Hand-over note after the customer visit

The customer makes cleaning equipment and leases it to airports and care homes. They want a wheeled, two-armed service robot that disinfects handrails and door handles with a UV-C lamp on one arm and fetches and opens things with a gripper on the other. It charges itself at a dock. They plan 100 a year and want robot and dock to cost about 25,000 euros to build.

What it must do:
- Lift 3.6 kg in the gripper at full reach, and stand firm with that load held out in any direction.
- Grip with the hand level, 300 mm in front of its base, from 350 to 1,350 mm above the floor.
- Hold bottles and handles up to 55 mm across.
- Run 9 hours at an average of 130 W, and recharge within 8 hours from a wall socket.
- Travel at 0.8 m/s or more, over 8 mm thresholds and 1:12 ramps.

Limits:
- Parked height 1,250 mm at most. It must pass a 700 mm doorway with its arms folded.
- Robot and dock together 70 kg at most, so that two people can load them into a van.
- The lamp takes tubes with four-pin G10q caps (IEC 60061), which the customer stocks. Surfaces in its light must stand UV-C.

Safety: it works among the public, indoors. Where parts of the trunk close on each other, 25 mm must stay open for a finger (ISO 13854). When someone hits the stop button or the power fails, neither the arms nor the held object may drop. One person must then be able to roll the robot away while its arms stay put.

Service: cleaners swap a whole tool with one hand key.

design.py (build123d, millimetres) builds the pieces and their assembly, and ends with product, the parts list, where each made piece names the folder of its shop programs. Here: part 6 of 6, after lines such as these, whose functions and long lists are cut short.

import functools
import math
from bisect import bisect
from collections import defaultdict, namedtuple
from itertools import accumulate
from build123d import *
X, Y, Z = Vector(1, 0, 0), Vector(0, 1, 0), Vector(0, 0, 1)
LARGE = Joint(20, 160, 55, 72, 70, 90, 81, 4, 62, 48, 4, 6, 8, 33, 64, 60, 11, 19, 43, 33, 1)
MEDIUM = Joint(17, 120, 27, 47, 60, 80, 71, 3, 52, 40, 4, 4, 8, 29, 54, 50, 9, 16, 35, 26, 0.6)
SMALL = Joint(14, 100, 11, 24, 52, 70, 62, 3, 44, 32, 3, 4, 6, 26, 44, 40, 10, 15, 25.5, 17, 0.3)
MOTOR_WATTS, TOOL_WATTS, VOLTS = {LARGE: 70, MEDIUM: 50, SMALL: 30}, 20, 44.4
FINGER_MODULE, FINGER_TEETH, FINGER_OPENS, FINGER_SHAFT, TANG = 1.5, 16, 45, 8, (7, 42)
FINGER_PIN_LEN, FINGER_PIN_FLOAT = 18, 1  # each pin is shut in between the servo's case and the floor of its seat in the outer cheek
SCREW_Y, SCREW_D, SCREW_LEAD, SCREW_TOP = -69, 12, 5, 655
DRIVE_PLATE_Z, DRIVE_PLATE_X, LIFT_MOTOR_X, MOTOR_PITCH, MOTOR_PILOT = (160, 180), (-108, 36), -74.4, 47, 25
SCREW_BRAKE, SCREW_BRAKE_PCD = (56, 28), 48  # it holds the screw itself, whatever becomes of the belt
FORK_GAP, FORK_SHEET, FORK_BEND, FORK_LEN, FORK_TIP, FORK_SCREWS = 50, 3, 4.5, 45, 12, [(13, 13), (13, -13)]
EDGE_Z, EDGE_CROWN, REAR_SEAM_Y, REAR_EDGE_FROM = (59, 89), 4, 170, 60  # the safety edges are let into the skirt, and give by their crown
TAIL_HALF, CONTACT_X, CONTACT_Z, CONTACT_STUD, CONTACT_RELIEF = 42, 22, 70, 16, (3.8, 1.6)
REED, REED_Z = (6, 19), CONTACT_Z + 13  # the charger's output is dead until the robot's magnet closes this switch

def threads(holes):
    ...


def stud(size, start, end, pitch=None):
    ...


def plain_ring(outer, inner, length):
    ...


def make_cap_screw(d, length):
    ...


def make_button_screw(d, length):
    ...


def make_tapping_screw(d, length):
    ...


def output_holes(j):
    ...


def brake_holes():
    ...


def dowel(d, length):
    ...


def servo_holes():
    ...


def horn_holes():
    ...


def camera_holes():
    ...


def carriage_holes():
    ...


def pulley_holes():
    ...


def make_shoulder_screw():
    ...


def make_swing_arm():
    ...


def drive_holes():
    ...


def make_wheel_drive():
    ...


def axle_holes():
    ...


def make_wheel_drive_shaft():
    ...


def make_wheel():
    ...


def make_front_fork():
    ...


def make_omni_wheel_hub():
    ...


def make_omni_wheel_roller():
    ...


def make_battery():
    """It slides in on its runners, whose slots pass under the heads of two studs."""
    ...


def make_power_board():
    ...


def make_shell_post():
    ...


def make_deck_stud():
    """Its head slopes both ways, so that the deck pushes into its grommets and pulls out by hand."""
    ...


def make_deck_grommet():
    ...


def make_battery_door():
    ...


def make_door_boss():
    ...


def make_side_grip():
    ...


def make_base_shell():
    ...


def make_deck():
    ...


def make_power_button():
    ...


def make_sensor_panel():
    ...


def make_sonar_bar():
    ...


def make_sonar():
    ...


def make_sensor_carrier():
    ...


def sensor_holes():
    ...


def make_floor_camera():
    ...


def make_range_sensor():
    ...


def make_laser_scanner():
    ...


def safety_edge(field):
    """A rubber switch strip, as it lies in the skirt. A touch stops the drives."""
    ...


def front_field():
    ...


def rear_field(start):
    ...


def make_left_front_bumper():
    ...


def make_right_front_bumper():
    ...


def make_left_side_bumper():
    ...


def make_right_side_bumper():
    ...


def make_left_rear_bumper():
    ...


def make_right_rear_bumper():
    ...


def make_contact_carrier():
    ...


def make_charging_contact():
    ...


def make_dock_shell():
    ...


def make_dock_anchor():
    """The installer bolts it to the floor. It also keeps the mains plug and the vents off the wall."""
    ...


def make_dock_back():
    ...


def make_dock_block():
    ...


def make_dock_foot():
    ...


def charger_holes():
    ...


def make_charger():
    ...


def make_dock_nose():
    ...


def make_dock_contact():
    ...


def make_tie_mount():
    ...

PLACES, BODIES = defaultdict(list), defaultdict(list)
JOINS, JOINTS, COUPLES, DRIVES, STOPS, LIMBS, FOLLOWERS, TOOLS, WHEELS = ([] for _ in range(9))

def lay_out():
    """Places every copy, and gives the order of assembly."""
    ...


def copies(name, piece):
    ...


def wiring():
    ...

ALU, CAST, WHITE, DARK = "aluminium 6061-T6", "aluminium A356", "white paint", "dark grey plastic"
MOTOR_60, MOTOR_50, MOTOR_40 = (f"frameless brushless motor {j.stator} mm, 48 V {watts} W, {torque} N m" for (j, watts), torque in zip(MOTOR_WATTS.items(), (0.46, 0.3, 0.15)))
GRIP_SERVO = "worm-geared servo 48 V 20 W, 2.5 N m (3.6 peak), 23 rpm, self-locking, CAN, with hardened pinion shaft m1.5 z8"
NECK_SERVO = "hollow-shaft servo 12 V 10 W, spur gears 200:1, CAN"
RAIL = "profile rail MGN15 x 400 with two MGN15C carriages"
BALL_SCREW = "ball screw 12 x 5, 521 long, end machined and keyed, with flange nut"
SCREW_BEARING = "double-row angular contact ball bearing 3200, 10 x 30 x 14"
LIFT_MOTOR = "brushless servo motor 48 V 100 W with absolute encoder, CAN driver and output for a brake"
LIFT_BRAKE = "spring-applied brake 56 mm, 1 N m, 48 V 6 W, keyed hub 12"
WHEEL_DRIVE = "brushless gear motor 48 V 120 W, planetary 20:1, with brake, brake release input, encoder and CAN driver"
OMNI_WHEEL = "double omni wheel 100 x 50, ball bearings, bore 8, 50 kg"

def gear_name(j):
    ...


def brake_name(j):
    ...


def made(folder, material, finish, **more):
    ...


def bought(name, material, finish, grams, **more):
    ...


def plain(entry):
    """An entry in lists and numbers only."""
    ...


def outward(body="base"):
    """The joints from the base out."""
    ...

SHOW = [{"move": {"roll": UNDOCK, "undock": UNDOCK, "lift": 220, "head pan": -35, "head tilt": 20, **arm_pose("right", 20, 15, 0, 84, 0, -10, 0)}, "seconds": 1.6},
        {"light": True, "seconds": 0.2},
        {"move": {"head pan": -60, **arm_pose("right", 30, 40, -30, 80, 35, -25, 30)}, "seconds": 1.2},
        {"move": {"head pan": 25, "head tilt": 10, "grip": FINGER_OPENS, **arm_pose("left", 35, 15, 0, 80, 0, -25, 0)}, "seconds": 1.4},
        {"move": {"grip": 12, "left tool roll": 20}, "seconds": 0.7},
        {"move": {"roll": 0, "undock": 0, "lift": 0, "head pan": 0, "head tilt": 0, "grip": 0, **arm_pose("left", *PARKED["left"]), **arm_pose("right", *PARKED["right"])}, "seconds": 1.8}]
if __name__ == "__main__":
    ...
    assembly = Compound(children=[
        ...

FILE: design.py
        *copies("Shoulder screw", make_shoulder_screw()),  # Shoulder screw
        *copies("Swing arm", make_swing_arm()),  # Swing arm
        *copies("Wheel drive", make_wheel_drive()),  # Wheel drive
        *copies("Wheel drive shaft", make_wheel_drive_shaft()),  # Wheel drive shaft
        *copies("Wheel", make_wheel()),  # Wheel
        *copies("Wheel washer", plain_ring(18, 6.4, 1.6)),  # Wheel washer
        *copies("Front fork", make_front_fork()),  # Front fork
        *copies("Omni wheel sleeve", plain_ring(12, 8.1, FORK_GAP)),  # Omni wheel sleeve
        *copies("Omni wheel hub", make_omni_wheel_hub()),  # Omni wheel hub
        *copies("Omni wheel roller", make_omni_wheel_roller()),  # Omni wheel roller
        *copies("Battery", make_battery()),  # Battery
        *copies("Power board", make_power_board()),  # Power board
        *copies("Shell post", make_shell_post()),  # Shell post
        *copies("Deck stud", make_deck_stud()),  # Deck stud
        *copies("Deck grommet", make_deck_grommet()),  # Deck grommet
        *copies("Base shell", make_base_shell()),  # Base shell
        *copies("Battery door", make_battery_door()),  # Battery door
        *copies("Door boss", make_door_boss()),  # Door boss
        *copies("Side grip", make_side_grip()),  # Side grip
        *copies("Deck", make_deck()),  # Deck
        *copies("Power button", make_power_button()),  # Power button
        *copies("Sensor panel", make_sensor_panel()),  # Sensor panel
        *copies("Sonar bar", make_sonar_bar()),  # Sonar bar
        *copies("Sonar", make_sonar()),  # Sonar
        *copies("Sensor carrier", make_sensor_carrier()),  # Sensor carrier
        *copies("Floor camera", make_floor_camera()),  # Floor camera
        *copies("Range sensor", make_range_sensor()),  # Range sensor
        *copies("Laser scanner", make_laser_scanner()),  # Laser scanner
        *copies("Left front bumper", make_left_front_bumper()),  # Left front bumper
        *copies("Right front bumper", make_right_front_bumper()),  # Right front bumper
        *copies("Left side bumper", make_left_side_bumper()),  # Left side bumper
        *copies("Right side bumper", make_right_side_bumper()),  # Right side bumper
        *copies("Left rear bumper", make_left_rear_bumper()),  # Left rear bumper
        *copies("Right rear bumper", make_right_rear_bumper()),  # Right rear bumper
        *copies("Front safety edge", safety_edge(front_field())),  # Front safety edge
        *copies("Rear safety edge", safety_edge(rear_field(REAR_EDGE_FROM))),  # Rear safety edge
        *copies("Contact carrier", make_contact_carrier()),  # Contact carrier
        *copies("Dock magnet", dowel(10, 3)),  # Dock magnet
        *copies("Charging contact", make_charging_contact()),  # Charging contact
        *copies("Dock shell", make_dock_shell()),  # Dock shell
        *copies("Dock back", make_dock_back()),  # Dock back
        *copies("Dock block", make_dock_block()),  # Dock block
        *copies("Dock foot", make_dock_foot()),  # Dock foot
        *copies("Dock anchor", make_dock_anchor()),  # Dock anchor
        *copies("Charger", make_charger()),  # Charger
        *copies("Dock nose", make_dock_nose()),  # Dock nose
        *copies("Dock contact", make_dock_contact()),  # Dock contact
        *copies("Reed switch", dowel(*REED)),  # Reed switch
        *copies("Tie mount", make_tie_mount()),  # Tie mount
        *copies("Button screw M4x12", make_button_screw(4, 12)),  # Button screw M4x12
        *copies("Cap screw M2x10", make_cap_screw(2, 10)),  # Cap screw M2x10
        *copies("Cap screw M2x6", make_cap_screw(2, 6)),  # Cap screw M2x6
        *copies("Cap screw M3x10", make_cap_screw(3, 10)),  # Cap screw M3x10
        *copies("Cap screw M3x12", make_cap_screw(3, 12)),  # Cap screw M3x12
        *copies("Cap screw M3x14", make_cap_screw(3, 14)),  # Cap screw M3x14
        *copies("Cap screw M3x16", make_cap_screw(3, 16)),  # Cap screw M3x16
        *copies("Cap screw M3x18", make_cap_screw(3, 18)),  # Cap screw M3x18
        *copies("Cap screw M3x20", make_cap_screw(3, 20)),  # Cap screw M3x20
        *copies("Cap screw M3x25", make_cap_screw(3, 25)),  # Cap screw M3x25
        *copies("Cap screw M3x35", make_cap_screw(3, 35)),  # Cap screw M3x35
        *copies("Cap screw M3x6", make_cap_screw(3, 6)),  # Cap screw M3x6
        *copies("Cap screw M3x8", make_cap_screw(3, 8)),  # Cap screw M3x8
        *copies("Cap screw M4x12", make_cap_screw(4, 12)),  # Cap screw M4x12
        *copies("Cap screw M4x14", make_cap_screw(4, 14)),  # Cap screw M4x14
        *copies("Cap screw M4x16", make_cap_screw(4, 16)),  # Cap screw M4x16
        *copies("Cap screw M4x18", make_cap_screw(4, 18)),  # Cap screw M4x18
        *copies("Cap screw M4x20", make_cap_screw(4, 20)),  # Cap screw M4x20
        *copies("Cap screw M4x25", make_cap_screw(4, 25)),  # Cap screw M4x25
        *copies("Cap screw M4x30", make_cap_screw(4, 30)),  # Cap screw M4x30
        *copies("Cap screw M4x35", make_cap_screw(4, 35)),  # Cap screw M4x35
        *copies("Cap screw M4x8", make_cap_screw(4, 8)),  # Cap screw M4x8
        *copies("Cap screw M5x16", make_cap_screw(5, 16)),  # Cap screw M5x16
        *copies("Cap screw M5x20", make_cap_screw(5, 20)),  # Cap screw M5x20
        *copies("Cap screw M5x8", make_cap_screw(5, 8)),  # Cap screw M5x8
        *copies("Cap screw M6x12", make_cap_screw(6, 12)),  # Cap screw M6x12
        *copies("Cap screw M6x55", make_cap_screw(6, 55)),  # Cap screw M6x55
        *copies("Cap screw M6x60", make_cap_screw(6, 60)),  # Cap screw M6x60
        *copies("Cap screw M8x45", make_cap_screw(8, 45)),  # Cap screw M8x45
        *copies("Cap screw M8x65", make_cap_screw(8, 65)),  # Cap screw M8x65
        *copies("Cap screw M8x70", make_cap_screw(8, 70)),  # Cap screw M8x70
        *copies("Tapping screw 2.9x13", make_tapping_screw(2.9, 13)),  # Tapping screw 2.9x13
        *copies("Tapping screw 2.9x16", make_tapping_screw(2.9, 16)),  # Tapping screw 2.9x16
        *copies("Tapping screw 2.9x9.5", make_tapping_screw(2.9, 9.5)),  # Tapping screw 2.9x9.5
    ])

    product = plain({
        "name": "Aeolus aeo service robot with UV-C lamp, gripper and dock",
        "yearly": 100,
        "pieces": {
            "Chassis": made("chassis", "mild steel S235", "zinc steel"),
            "Board spacer": bought("nylon spacer 6 x 3.2 x 6", "PA6", "white plastic", 0.15),
            "Rotor bearing outer ring": {"bought": "BEARING 6802"},
            "Rotor bearing inner ring": {"bought": "BEARING 6802"},
            "Motor encoder ring": bought("reflective optical code wheel 25.6, bore 15, 360 lines", "aluminium", "aluminium", 1.8),
            "Output encoder ring": bought("encoder ring magnet 18 x 10 x 2.5, two poles across its diameter", "neodymium", "nickel", 3.3),
            "Joint board": made("joint_board", "FR4", "green plastic"),
            "Tube guide": made("tube_guide", "PA6", "white plastic"),
            "Dowel 3x10": {"bought": "ISO2338 3x10"},
            "Coupling dowel": {"bought": "ISO2338 3x22"},
            "Dowel 4x10": {"bought": "ISO2338 4x10"},
            "Gear housing 20": bought(gear_name(LARGE), "alloy steel", "grey steel", 400),
            "Gear output 20": bought(gear_name(LARGE), "bearing steel", "bright steel", 190, threads=threads(output_holes(LARGE))),
            "Wave generator 20": bought(gear_name(LARGE), "alloy steel", "bright steel", 70),
            "Stator 20": bought(MOTOR_60, "laminated silicon steel", "copper", 144),
            "Rotor 20": bought(MOTOR_60, "steel ring with neodymium magnets", "nickel", 55),
            "Brake 20": bought(brake_name(LARGE), "steel", "black steel", 120, threads=threads(brake_holes())),
            "Brake disc 20": bought(brake_name(LARGE), "steel", "grey steel", 4),
            "Motor housing 20": made("motor_housing_20", ALU, "aluminium"),
            "Rotor shaft 20": made("rotor_shaft_20", "stainless steel 303", "bright steel"),
            "Cable tube 20": made("cable_tube_20", ALU, "aluminium"),
            "Tube liner 20": made("tube_liner_20", "PTFE", "white plastic"),
            "Gear housing 17": bought(gear_name(MEDIUM), "alloy steel", "grey steel", 285),
            "Gear output 17": bought(gear_name(MEDIUM), "bearing steel", "bright steel", 130, threads=threads(output_holes(MEDIUM))),
            "Wave generator 17": bought(gear_name(MEDIUM), "alloy steel", "bright steel", 45),
            "Stator 17": bought(MOTOR_50, "laminated silicon steel", "copper", 91),
            "Rotor 17": bought(MOTOR_50, "steel ring with neodymium magnets", "nickel", 36),
            "Brake 17": bought(brake_name(MEDIUM), "steel", "black steel", 78, threads=threads(brake_holes())),
            "Brake disc 17": bought(brake_name(MEDIUM), "steel", "grey steel", 4),
            "Motor housing 17": made("motor_housing_17", ALU, "aluminium"),
            "Rotor shaft 17": made("rotor_shaft_17", "stainless steel 303", "bright steel"),
            "Cable tube 17": made("cable_tube_17", ALU, "aluminium"),
            "Tube liner 17": made("tube_liner_17", "PTFE", "white plastic"),
            "Gear housing 14": bought(gear_name(SMALL), "alloy steel", "grey steel", 200),
            "Gear output 14": bought(gear_name(SMALL), "bearing steel", "bright steel", 95, threads=threads(output_holes(SMALL))),
            "Wave generator 14": bought(gear_name(SMALL), "alloy steel", "bright steel", 30),
            "Stator 14": bought(MOTOR_40, "laminated silicon steel", "copper", 66),
            "Rotor 14": bought(MOTOR_40, "steel ring with neodymium magnets", "nickel", 22),
            "Brake 14": bought(brake_name(SMALL), "steel", "black steel", 45, threads=threads(brake_holes())),
            "Brake disc 14": bought(brake_name(SMALL), "steel", "grey steel", 4),
            "Motor housing 14": made("motor_housing_14", ALU, "aluminium"),
            "Rotor shaft 14": made("rotor_shaft_14", "stainless steel 303", "bright steel"),
            "Cable tube 14": made("cable_tube_14", ALU, "aluminium"),
            "Tube liner 14": made("tube_liner_14", "PTFE", "white plastic"),
            "Shoulder carrier": made("shoulder_carrier", CAST, "aluminium"),
            "Shoulder crank": made("shoulder_crank", CAST, "aluminium"),
            "Elbow carrier": made("elbow_carrier", CAST, "aluminium"),
            "Elbow crank": made("elbow_crank", CAST, "aluminium"),
            "Wrist carrier": made("wrist_carrier", CAST, "aluminium"),
            "Wrist crank": made("wrist_crank", CAST, "aluminium"),
            "Cable bush 8": bought("split nylon snap bush for a 10 mm hole, 8 mm wall", "PA6", "black plastic", 0.3),
            "Cable bush 6": bought("split nylon snap bush for a 10 mm hole, 6 mm wall", "PA6", "black plastic", 0.3),
            "Cap post": made("cap_post", "PA12", DARK),
            "Shoulder ring": made("shoulder_ring", "PA12", WHITE),
            "Shoulder cap A": made("shoulder_cap_a", "PC-ABS", "white plastic"),
            "Shoulder cap B": made("shoulder_cap_b", "PC-ABS", "white plastic"),
            "Shoulder flap": made("shoulder_flap", "rubber EPDM", "#f0efea plastic"),
            "Flap bracket": made("flap_bracket", "PA12", DARK),
            "Flap clamp": made("flap_clamp", "PA12", DARK),
            "Shoulder boot": made("shoulder_boot", "PA12", "grey plastic"),
            "Left upper arm front": made("left_upper_arm_front", "PA12", WHITE),
            "Right upper arm front": made("right_upper_arm_front", "PA12", WHITE),
            "Left upper arm back": made("left_upper_arm_back", "PA12", WHITE),
            "Right upper arm back": made("right_upper_arm_back", "PA12", WHITE),
            "Left forearm front": made("left_forearm_front", "PA12", WHITE),
            "Right forearm front": made("right_forearm_front", "PA12", WHITE),
            "Left forearm back": made("left_forearm_back", "PA12", WHITE),
            "Right forearm back": made("right_forearm_back", "PA12", WHITE),
            "Wrist collar": made("wrist_collar", "PA12", WHITE),
            "Cuff": made("cuff", "PA12", WHITE),
            "Elbow sleeve": made("elbow_sleeve", "rubber EPDM", "#f0efea plastic"),
            "Wrist sleeve": made("wrist_sleeve", "rubber EPDM", "#f0efea plastic"),
            "Tool coupling": made("tool_coupling", ALU, "aluminium"),
            "Tool contact pads": bought("target connector for spring pins, 8 poles of 3 A, round 20, with potted leads", "PBT", "black plastic", 2),
            "Tool contact pins": bought("spring-pin connector 2 x 4, pitch 2.54, 3 A a pole", "PBT", "black plastic", 0.6),
            "Tool board": made("tool_board", "FR4", "green plastic"),
            "Thumb pad": made("thumb_pad", "TPE", "white plastic"),
            "Finger pin": {"bought": f"ISO2338 {FINGER_SHAFT}x{FINGER_PIN_LEN}"},
            "Lamp base": made("lamp_base", "PA12", WHITE),
            "Gripper base": made("gripper_base", "PA12", WHITE),
            "Servo cheek": made("servo_cheek", ALU, "black anodised"),
            "Outer cheek": made("outer_cheek", ALU, "black anodised"),
            "Spring pin": bought("spring pin 3 x 20, ISO 8752", "spring steel", "black steel", 0.7),
            "Gripper hood": made("gripper_hood", "PA12", WHITE),
            "Notch guard": made("notch_guard", "rubber NBR", "black rubber"),
            "Gripper servo": bought(GRIP_SERVO, "aluminium", "black plastic", 175, threads=threads(servo_holes())),
            "Gripper servo shaft": bought(GRIP_SERVO, "steel", "bright steel", 12),
            "Driven finger lever": made("driven_finger_lever", "case-hardening steel 16MnCr5", "blackened steel"),
            "Geared finger lever": made("geared_finger_lever", "case-hardening steel 16MnCr5", "blackened steel"),
            "Finger": made("finger", "PA12", WHITE),
            "Finger pad": made("finger_pad", "rubber NBR", "black rubber"),
            "Fingertip pad": made("fingertip_pad", "rubber NBR", "black rubber"),
            "Lamp box": made("lamp_box", "PA12", WHITE),
            "Lamp bezel": made("lamp_bezel", "PA12", "#e3c47e paint"),
            "Reflector": made("reflector", "aluminium 5052-H32", "aluminium"),
            "Lamp holder": bought("twin UV-C lamp holder G10q, ceramic", "ceramic", "dark grey plastic", 45),
            "UV tube": bought("UV-C tube 9 W, T5 in a quartz jacket 22 x 136, four-pin cap G10q", "glass", "#3a3626 plastic", 28),
            "Tube support": bought("end support for twin UV-C tubes, ceramic", "ceramic", "dark grey plastic", 45),
            "Lamp pane": bought("fused quartz pane 178 x 82 x 1.5, passes UV-C", "glass", "clear", 46),
            "Lamp ballast": bought("UV-C ballast 48 V 20 W for two tubes, switched over CAN", "aluminium", "black plastic", 110),
            "Neck servo": bought(NECK_SERVO, "aluminium", "black plastic", 130),
            "Neck servo horn": bought(NECK_SERVO, "aluminium", "aluminium", 25, threads=threads(horn_holes())),
            "Neck stand": made("neck_stand", "PA12", DARK),
            "Neck yoke": made("neck_yoke", "PA12", DARK),
            "Neck collar": made("neck_collar", "PA12", WHITE),
            "Head frame": made("head_frame", "PA12", DARK),
            "Face shell": made("face_shell", "PA12", WHITE),
            "Skull shell": made("skull_shell", "PA12", WHITE),
            "Forehead window": made("forehead_window", "PC", "black plastic"),
            "Visor": made("visor", "resin", "black plastic"),
            "Eye diffuser": made("eye_diffuser", "resin", "#ffc400 plastic"),
            "Ear disc": made("ear_disc", "PA12", WHITE),
            "Ear light ring": made("ear_light_ring", "resin", "#bfeeff plastic"),
            "Ear LED ring": bought("LED ring 76 x 58, 12 V 1 W, with socket", "FR4", "white plastic", 7),
            "Eye board": made("eye_board", "FR4", "green plastic"),
            "Head camera": bought("colour, depth and infrared camera with microphones, 90 x 25 x 25, USB, 5 V 3 W", "aluminium", "black plastic", 75, threads=threads(camera_holes())),
            "Camera baffle": made("camera_baffle", "PA12", "black plastic"),
            "Shoulder frame": made("shoulder_frame", ALU, "aluminium"),
            "Computer tray": made("computer_tray", "aluminium 5052-H32", "aluminium"),
            "Tray spacer": bought("aluminium spacer 8 x 4.3 x 16", "aluminium", "aluminium", 1.6),
            "Computer": bought("vision computer 12 V 50 W with four CAN FD ports, USB and Wi-Fi, 110 x 96 x 62", "aluminium", "black anodised aluminium", 950),
            "Fan": bought("fan 50 x 10, 12 V 1 W", "PBT", "black plastic", 18),
            "Speaker": bought("speaker 50 mm, 8 ohm 3 W", "steel", "black plastic", 55),
            "Hub board": made("hub_board", "FR4", "green plastic"),
            "Chest shell": made("chest_shell", "PC-ABS", "white plastic"),
            "Left chest lug": made("left_chest_lug", "PA12", DARK),
            "Right chest lug": made("right_chest_lug", "PA12", DARK),
            "Chest panel": made("chest_panel", "PA12", WHITE),
            "Back housing": made("back_housing", "PC-ABS", "white plastic"),
            "Stop cup": made("stop_cup", "PA12", WHITE),
            "Stop button": bought("latching mushroom stop switch, short body, M16, head 30, 2 NC", "PA6", "red plastic", 16, threads=stud(16, -9.5, -0.5, 1)),
            "Release cup": made("release_cup", "PA12", "black plastic"),
            "Release button": bought("momentary push button 16 mm, 1 NO, 60 V 2 A", "stainless steel", "bright steel", 14, threads=stud(16, -9.5, -0.5, 1)),
            "Button nut": bought("panel nut M16 x 1", "PA6", "grey plastic", 1.5, threads=[{"male": False, "d": 16, "pitch": 1, "from": (0, 0, 0), "to": (0, 0, 4)}]),
            "Waist column": made("waist_column", "ABS", "white plastic"),
            "Waist foot": made("waist_foot", "PA12", WHITE),
            "Waist sleeve": made("waist_sleeve", "ABS", "white plastic"),
            "Waist cuff": made("waist_cuff", "PA12", WHITE),
            "Left waist hanger": made("left_waist_hanger", "PA12", DARK),
            "Right waist hanger": made("right_waist_hanger", "PA12", DARK),
            "Waist skirt": made("waist_skirt", "PA12", WHITE),
            "Lift column": made("lift_column", ALU, "aluminium"),
            "Crush sleeve": made("crush_sleeve", ALU, "aluminium"),
            "Column foot": made("column_foot", "mild steel S235", "zinc steel"),
            "Lock nut M6": {"bought": "ISO7040 M6"},
            "Lock nut M8": {"bought": "ISO7040 M8"},
            "Lock nut M4": {"bought": "ISO10511 M4"},
            "Motor washer": bought("heavy washer DIN 7349 M4, 12 x 1.6", "steel", "zinc steel", 1.2),
            "Nut M5": {"bought": "ISO4032 M5"},
            "Screw lock nut": {"bought": "ISO4035 M10x1"},
            "Rail": bought(RAIL, "bearing steel", "ground steel", 424),
            "Carriage": bought(RAIL, "bearing steel", "ground steel", 59, threads=threads(carriage_holes())),
            "Carriage screw M3x14": bought("socket head screw M3x14 with captive washer", "steel", "black steel", 1.2, threads=stud(3, 0, -13.5)),
            "Mast": made("mast", ALU, "aluminium"),
            "Mast rib": made("mast_rib", ALU, "aluminium"),
            "Nut block": made("nut_block", ALU, "aluminium"),
            "Ball screw": bought(BALL_SCREW, "bearing steel", "bright steel", 420, threads=stud(SCREW_D, DRIVE_PLATE_Z[1] + SCREW_BRAKE[1], SCREW_TOP, SCREW_LEAD) + stud(10, 156, 166, 1)),
            "Ball nut": bought(BALL_SCREW, "bearing steel", "grey steel", 137, threads=[{"male": False, "d": SCREW_D, "pitch": SCREW_LEAD, "from": (0, 0, -10), "to": (0, 0, 30)}]),
            "Stop block": made("stop_block", ALU, "aluminium"),
            "Buffer": made("buffer", "rubber NBR", "black rubber"),
            "Lift drive plate": made("lift_drive_plate", ALU, "aluminium"),
            "Screw bearing outer ring": bought(SCREW_BEARING, "bearing steel", "bright steel", 33),
            "Screw bearing inner ring": bought(SCREW_BEARING, "bearing steel", "bright steel", 17),
            "Lift motor": bought(LIFT_MOTOR, "aluminium", "black paint", 910),
            "Lift motor shaft": bought(LIFT_MOTOR, "steel", "bright steel", 26),
            "Screw brake": bought(LIFT_BRAKE, "steel", "black steel", 330),
            "Screw brake disc": bought(LIFT_BRAKE, "steel", "grey steel", 30),
            "Screw pulley": bought("timing pulley HTD 3M, 40 teeth, 9 mm belt, bore 8", "aluminium", "aluminium", 38, threads=threads(pulley_holes())),
            "Motor pulley": bought("timing pulley HTD 3M, 20 teeth, 9 mm belt, bore 8", "aluminium", "aluminium", 12, threads=threads(pulley_holes())),
            "Set screw": {"bought": "ISO4026 M3x5"},
            "Lift belt": bought("timing belt HTD 3M, 240 long, 9 wide", "rubber", "black rubber", 6),
            "Cable clip": bought("P-clip 7, nylon", "PA6", "black plastic", 1.5),
            "Pivot block": made("pivot_block", ALU, "aluminium"),
            "Pivot bush": bought("flanged plain bush 16 x 18 x 12, self-lubricating", "PA6", "dark grey plastic", 1.2),
            "Pivot sleeve": made("pivot_sleeve", "stainless steel 303", "bright steel"),
            "Pivot washer": bought("large washer M8, 24 x 2", "steel", "zinc steel", 6.2),
            "Stop post": made("stop_post", ALU, "aluminium"),
            "Shoulder screw": bought("shoulder screw 8 x 12, M6", "steel", "black steel", 12, threads=stud(6, 0, -11)),
            "Swing arm": made("swing_arm", ALU, "aluminium"),
            "Wheel drive": bought(WHEEL_DRIVE, "steel", "black paint", 1300, threads=threads(drive_holes())),
            "Wheel drive shaft": bought(WHEEL_DRIVE, "steel", "bright steel", 68, threads=threads(axle_holes())),
            "Wheel": bought("drive wheel 150 x 34, polyurethane on aluminium, keyed bore 12", "aluminium", "dark grey rubber", 620),
            "Wheel washer": bought("large washer M6, 18 x 1.6", "steel", "zinc steel", 2.8),
            "Front fork": made("front_fork", "mild steel S235", "zinc steel"),
            "Omni wheel sleeve": bought(OMNI_WHEEL, "steel", "bright steel", 24),
            "Omni wheel hub": bought(OMNI_WHEEL, "aluminium", "black anodised", 240),
            "Omni wheel roller": bought(OMNI_WHEEL, "polyurethane", "dark grey rubber", 14),
            "Battery": bought("lithium-ion battery 44.4 V 27 Ah in an aluminium case, with protection board, thermistor, 25 A fuse and XT60 socket", "aluminium", "blue plastic", 8000),
            "Power board": made("power_board", "FR4", "green plastic"),
            "Shell post": made("shell_post", ALU, "aluminium"),
            "Deck stud": made("deck_stud", "PA12", DARK),
            "Deck grommet": bought("snap-in rubber mounting grommet for an 8 mm stud, 12 mm hole", "rubber", "black rubber", 1),
            "Base shell": made("base_shell", "ABS", "white plastic"),
            "Battery door": made("battery_door", "ABS", "white plastic"),
            "Door boss": made("door_boss", "PA12", DARK),
            "Side grip": made("side_grip", "PA12", WHITE),
            "Deck": made("deck", "ABS", "#d9dadd plastic"),
            "Power button": bought("lit latching push button 16 mm, 28 mm bezel, 1 NO", "stainless steel", "#d8ffd0 plastic", 18, threads=stud(16, -9.5, -0.5, 1)),
            "Sensor panel": made("sensor_panel", "PA12", "black plastic"),
            "Sonar bar": made("sonar_bar", "PA12", "black plastic"),
            "Sonar": bought("ultrasonic range finder, twin transducer, 5 V 0.1 W, CAN", "ABS", "dark grey plastic", 12),
            "Sensor carrier": made("sensor_carrier", "PA12", DARK),
            "Floor camera": bought("floor depth camera 5 V 1.5 W, USB, 36 x 28 x 20", "aluminium", "black plastic", 30, threads=threads(sensor_holes())),
            "Range sensor": bought("infrared time-of-flight range sensor 5 V 0.4 W, CAN", "ABS", "black plastic", 20, threads=threads(sensor_holes())),
            "Laser scanner": bought("laser scanner 5 V 2 W, 12 m, beam 29 above its foot, UART", "ABS", "black plastic", 110),
            "Left front bumper": made("left_front_bumper", "PA12", "black plastic"),
            "Right front bumper": made("right_front_bumper", "PA12", "black plastic"),
            "Left side bumper": made("left_side_bumper", "PA12", "black plastic"),
            "Right side bumper": made("right_side_bumper", "PA12", "black plastic"),
            "Left rear bumper": made("left_rear_bumper", "PA12", "black plastic"),
            "Right rear bumper": made("right_rear_bumper", "PA12", "black plastic"),
            "Front safety edge": bought("self-adhesive safety edge 30 x 9, 270 long, with 8.2 k end resistor", "rubber", "black rubber", 55),
            "Rear safety edge": bought("self-adhesive safety edge 30 x 9, 220 long, with 8.2 k end resistor", "rubber", "black rubber", 45),
            "Contact carrier": made("contact_carrier", "PA12", "black plastic"),
            "Dock magnet": bought("disc magnet 10 x 3", "neodymium", "nickel", 1.7),
            "Charging contact": made("charging_contact", "brass C360", "nickel", threads=stud(5, -CONTACT_RELIEF[1], -CONTACT_STUD)),
            "Dock shell": made("dock_shell", "ABS", "white plastic"),
            "Dock back": made("dock_back", "aluminium 5052-H32", "aluminium"),
            "Dock block": made("dock_block", "PA12", DARK),
            "Dock foot": made("dock_foot", "PA12", "black plastic"),
            "Dock anchor": made("dock_anchor", "mild steel S235", "zinc steel"),
            "Charger": bought("enclosed class II charger 50.4 V 6 A with mains inlet, fuse and enable input", "ABS", "black plastic", 1100, threads=threads(charger_holes())),
            "Dock nose": made("dock_nose", "PA12", WHITE),
            "Dock contact": bought("sprung charging contact bar 28 x 12, 10 A, 4 mm stroke", "brass", "nickel", 25),
            "Reed switch": bought("reed switch in a barrel 6 x 19, 1 NO, with leads", "ABS", "black plastic", 1),
            "Tie mount": bought("adhesive cable tie mount 10 x 8", "PA6", "white plastic", 0.3),
            "Button screw M4x12": {"bought": "ISO7380 M4x12"},
            "Cap screw M2x10": {"bought": "ISO4762 M2x10"},
            "Cap screw M2x6": {"bought": "ISO4762 M2x6"},
            "Cap screw M3x10": {"bought": "ISO4762 M3x10"},
            "Cap screw M3x12": {"bought": "ISO4762 M3x12"},
            "Cap screw M3x14": {"bought": "ISO4762 M3x14"},
            "Cap screw M3x16": {"bought": "ISO4762 M3x16"},
            "Cap screw M3x18": {"bought": "ISO4762 M3x18"},
            "Cap screw M3x20": {"bought": "ISO4762 M3x20"},
            "Cap screw M3x25": {"bought": "ISO4762 M3x25"},
            "Cap screw M3x35": {"bought": "ISO4762 M3x35"},
            "Cap screw M3x6": {"bought": "ISO4762 M3x6"},
            "Cap screw M3x8": {"bought": "ISO4762 M3x8"},
            "Cap screw M4x12": {"bought": "ISO4762 M4x12"},
            "Cap screw M4x14": {"bought": "ISO4762 M4x14"},
            "Cap screw M4x16": {"bought": "ISO4762 M4x16"},
            "Cap screw M4x18": {"bought": "ISO4762 M4x18"},
            "Cap screw M4x20": {"bought": "ISO4762 M4x20"},
            "Cap screw M4x25": {"bought": "ISO4762 M4x25"},
            "Cap screw M4x30": {"bought": "ISO4762 M4x30"},
            "Cap screw M4x35": {"bought": "ISO4762 M4x35"},
            "Cap screw M4x8": {"bought": "ISO4762 M4x8"},
            "Cap screw M5x16": {"bought": "ISO4762 M5x16"},
            "Cap screw M5x20": {"bought": "ISO4762 M5x20"},
            "Cap screw M5x8": {"bought": "ISO4762 M5x8"},
            "Cap screw M6x12": {"bought": "ISO4762 M6x12"},
            "Cap screw M6x55": {"bought": "ISO4762 M6x55"},
            "Cap screw M6x60": {"bought": "ISO4762 M6x60"},
            "Cap screw M8x45": {"bought": "ISO4762 M8x45"},
            "Cap screw M8x65": {"bought": "ISO4762 M8x65"},
            "Cap screw M8x70": {"bought": "ISO4762 M8x70"},
            "Tapping screw 2.9x13": {"bought": "TAPPING 2.9x13"},
            "Tapping screw 2.9x16": {"bought": "TAPPING 2.9x16"},
            "Tapping screw 2.9x9.5": {"bought": "TAPPING 2.9x9.5"},
        },
        "bodies": BODIES,
        "joins": JOINS,
        "joints": outward(),
        "stops": STOPS,
        "couples": COUPLES,
        "limbs": LIMBS,
        "followers": FOLLOWERS,
        "drives": DRIVES,
        "tools": TOOLS,
        "rolls": {"along": -Y, "wheels": WHEELS},
        # BATTERY 44.4 V, 25 A fuse: battery lead, power board; charged at 6 A through the charging lead from the dock lead, once the enable lead is closed.
        # DRIVES 44.4 V, behind two switches in series, one for each loop of the stop button (stop lead, signal trunk). 5 A each: the wheels' and the lift's motors
        #   with their drivers, brakes and encoders (their leads, screw brake lead). 8 A an arm: power trunk, hub board, bus 1 to 7 to the joint boards, which drive
        #   motor and brake (their leads) and read both encoder rings; tool bus, tool board (1 A), the gripper's servo or the lamp's ballast (lamp leads).
        #   AUX 3 A (signal trunk): BRAKES for the joint boards' controllers and brakes, and 12 V for neck servos, eye board and ears.
        # STANDBY 44.4 V, 2 A, always on, to three buttons (release lead). One opens the wheels' brakes alone, so a stopped robot can be pushed with its arms held.
        #   Each of the others feeds BRAKES and raises RELEASE on its own arm's bus. A joint's brake can open only on that line or on its motor's supply.
        # LOGIC 44.4 V, 3 A, switched by the power button (button lead): 5 V on the power board for scanner, range and sonar chains and safety edges;
        #   power trunk to the hub board, 12 V 5 A for fans and computer (both cameras' USB cables, speaker lead).
        # CAN: one line each for base, left arm, right arm and head, with 120 ohms at both ends; the power board relays the sensors' own line and the scanner.
        "harnesses": wiring(),
        "order": lay_out(),
        "show": SHOW,
        "spec": {"grams": 60500, "volts": VOLTS, "watts": 130, "run_hours": 9},
    })
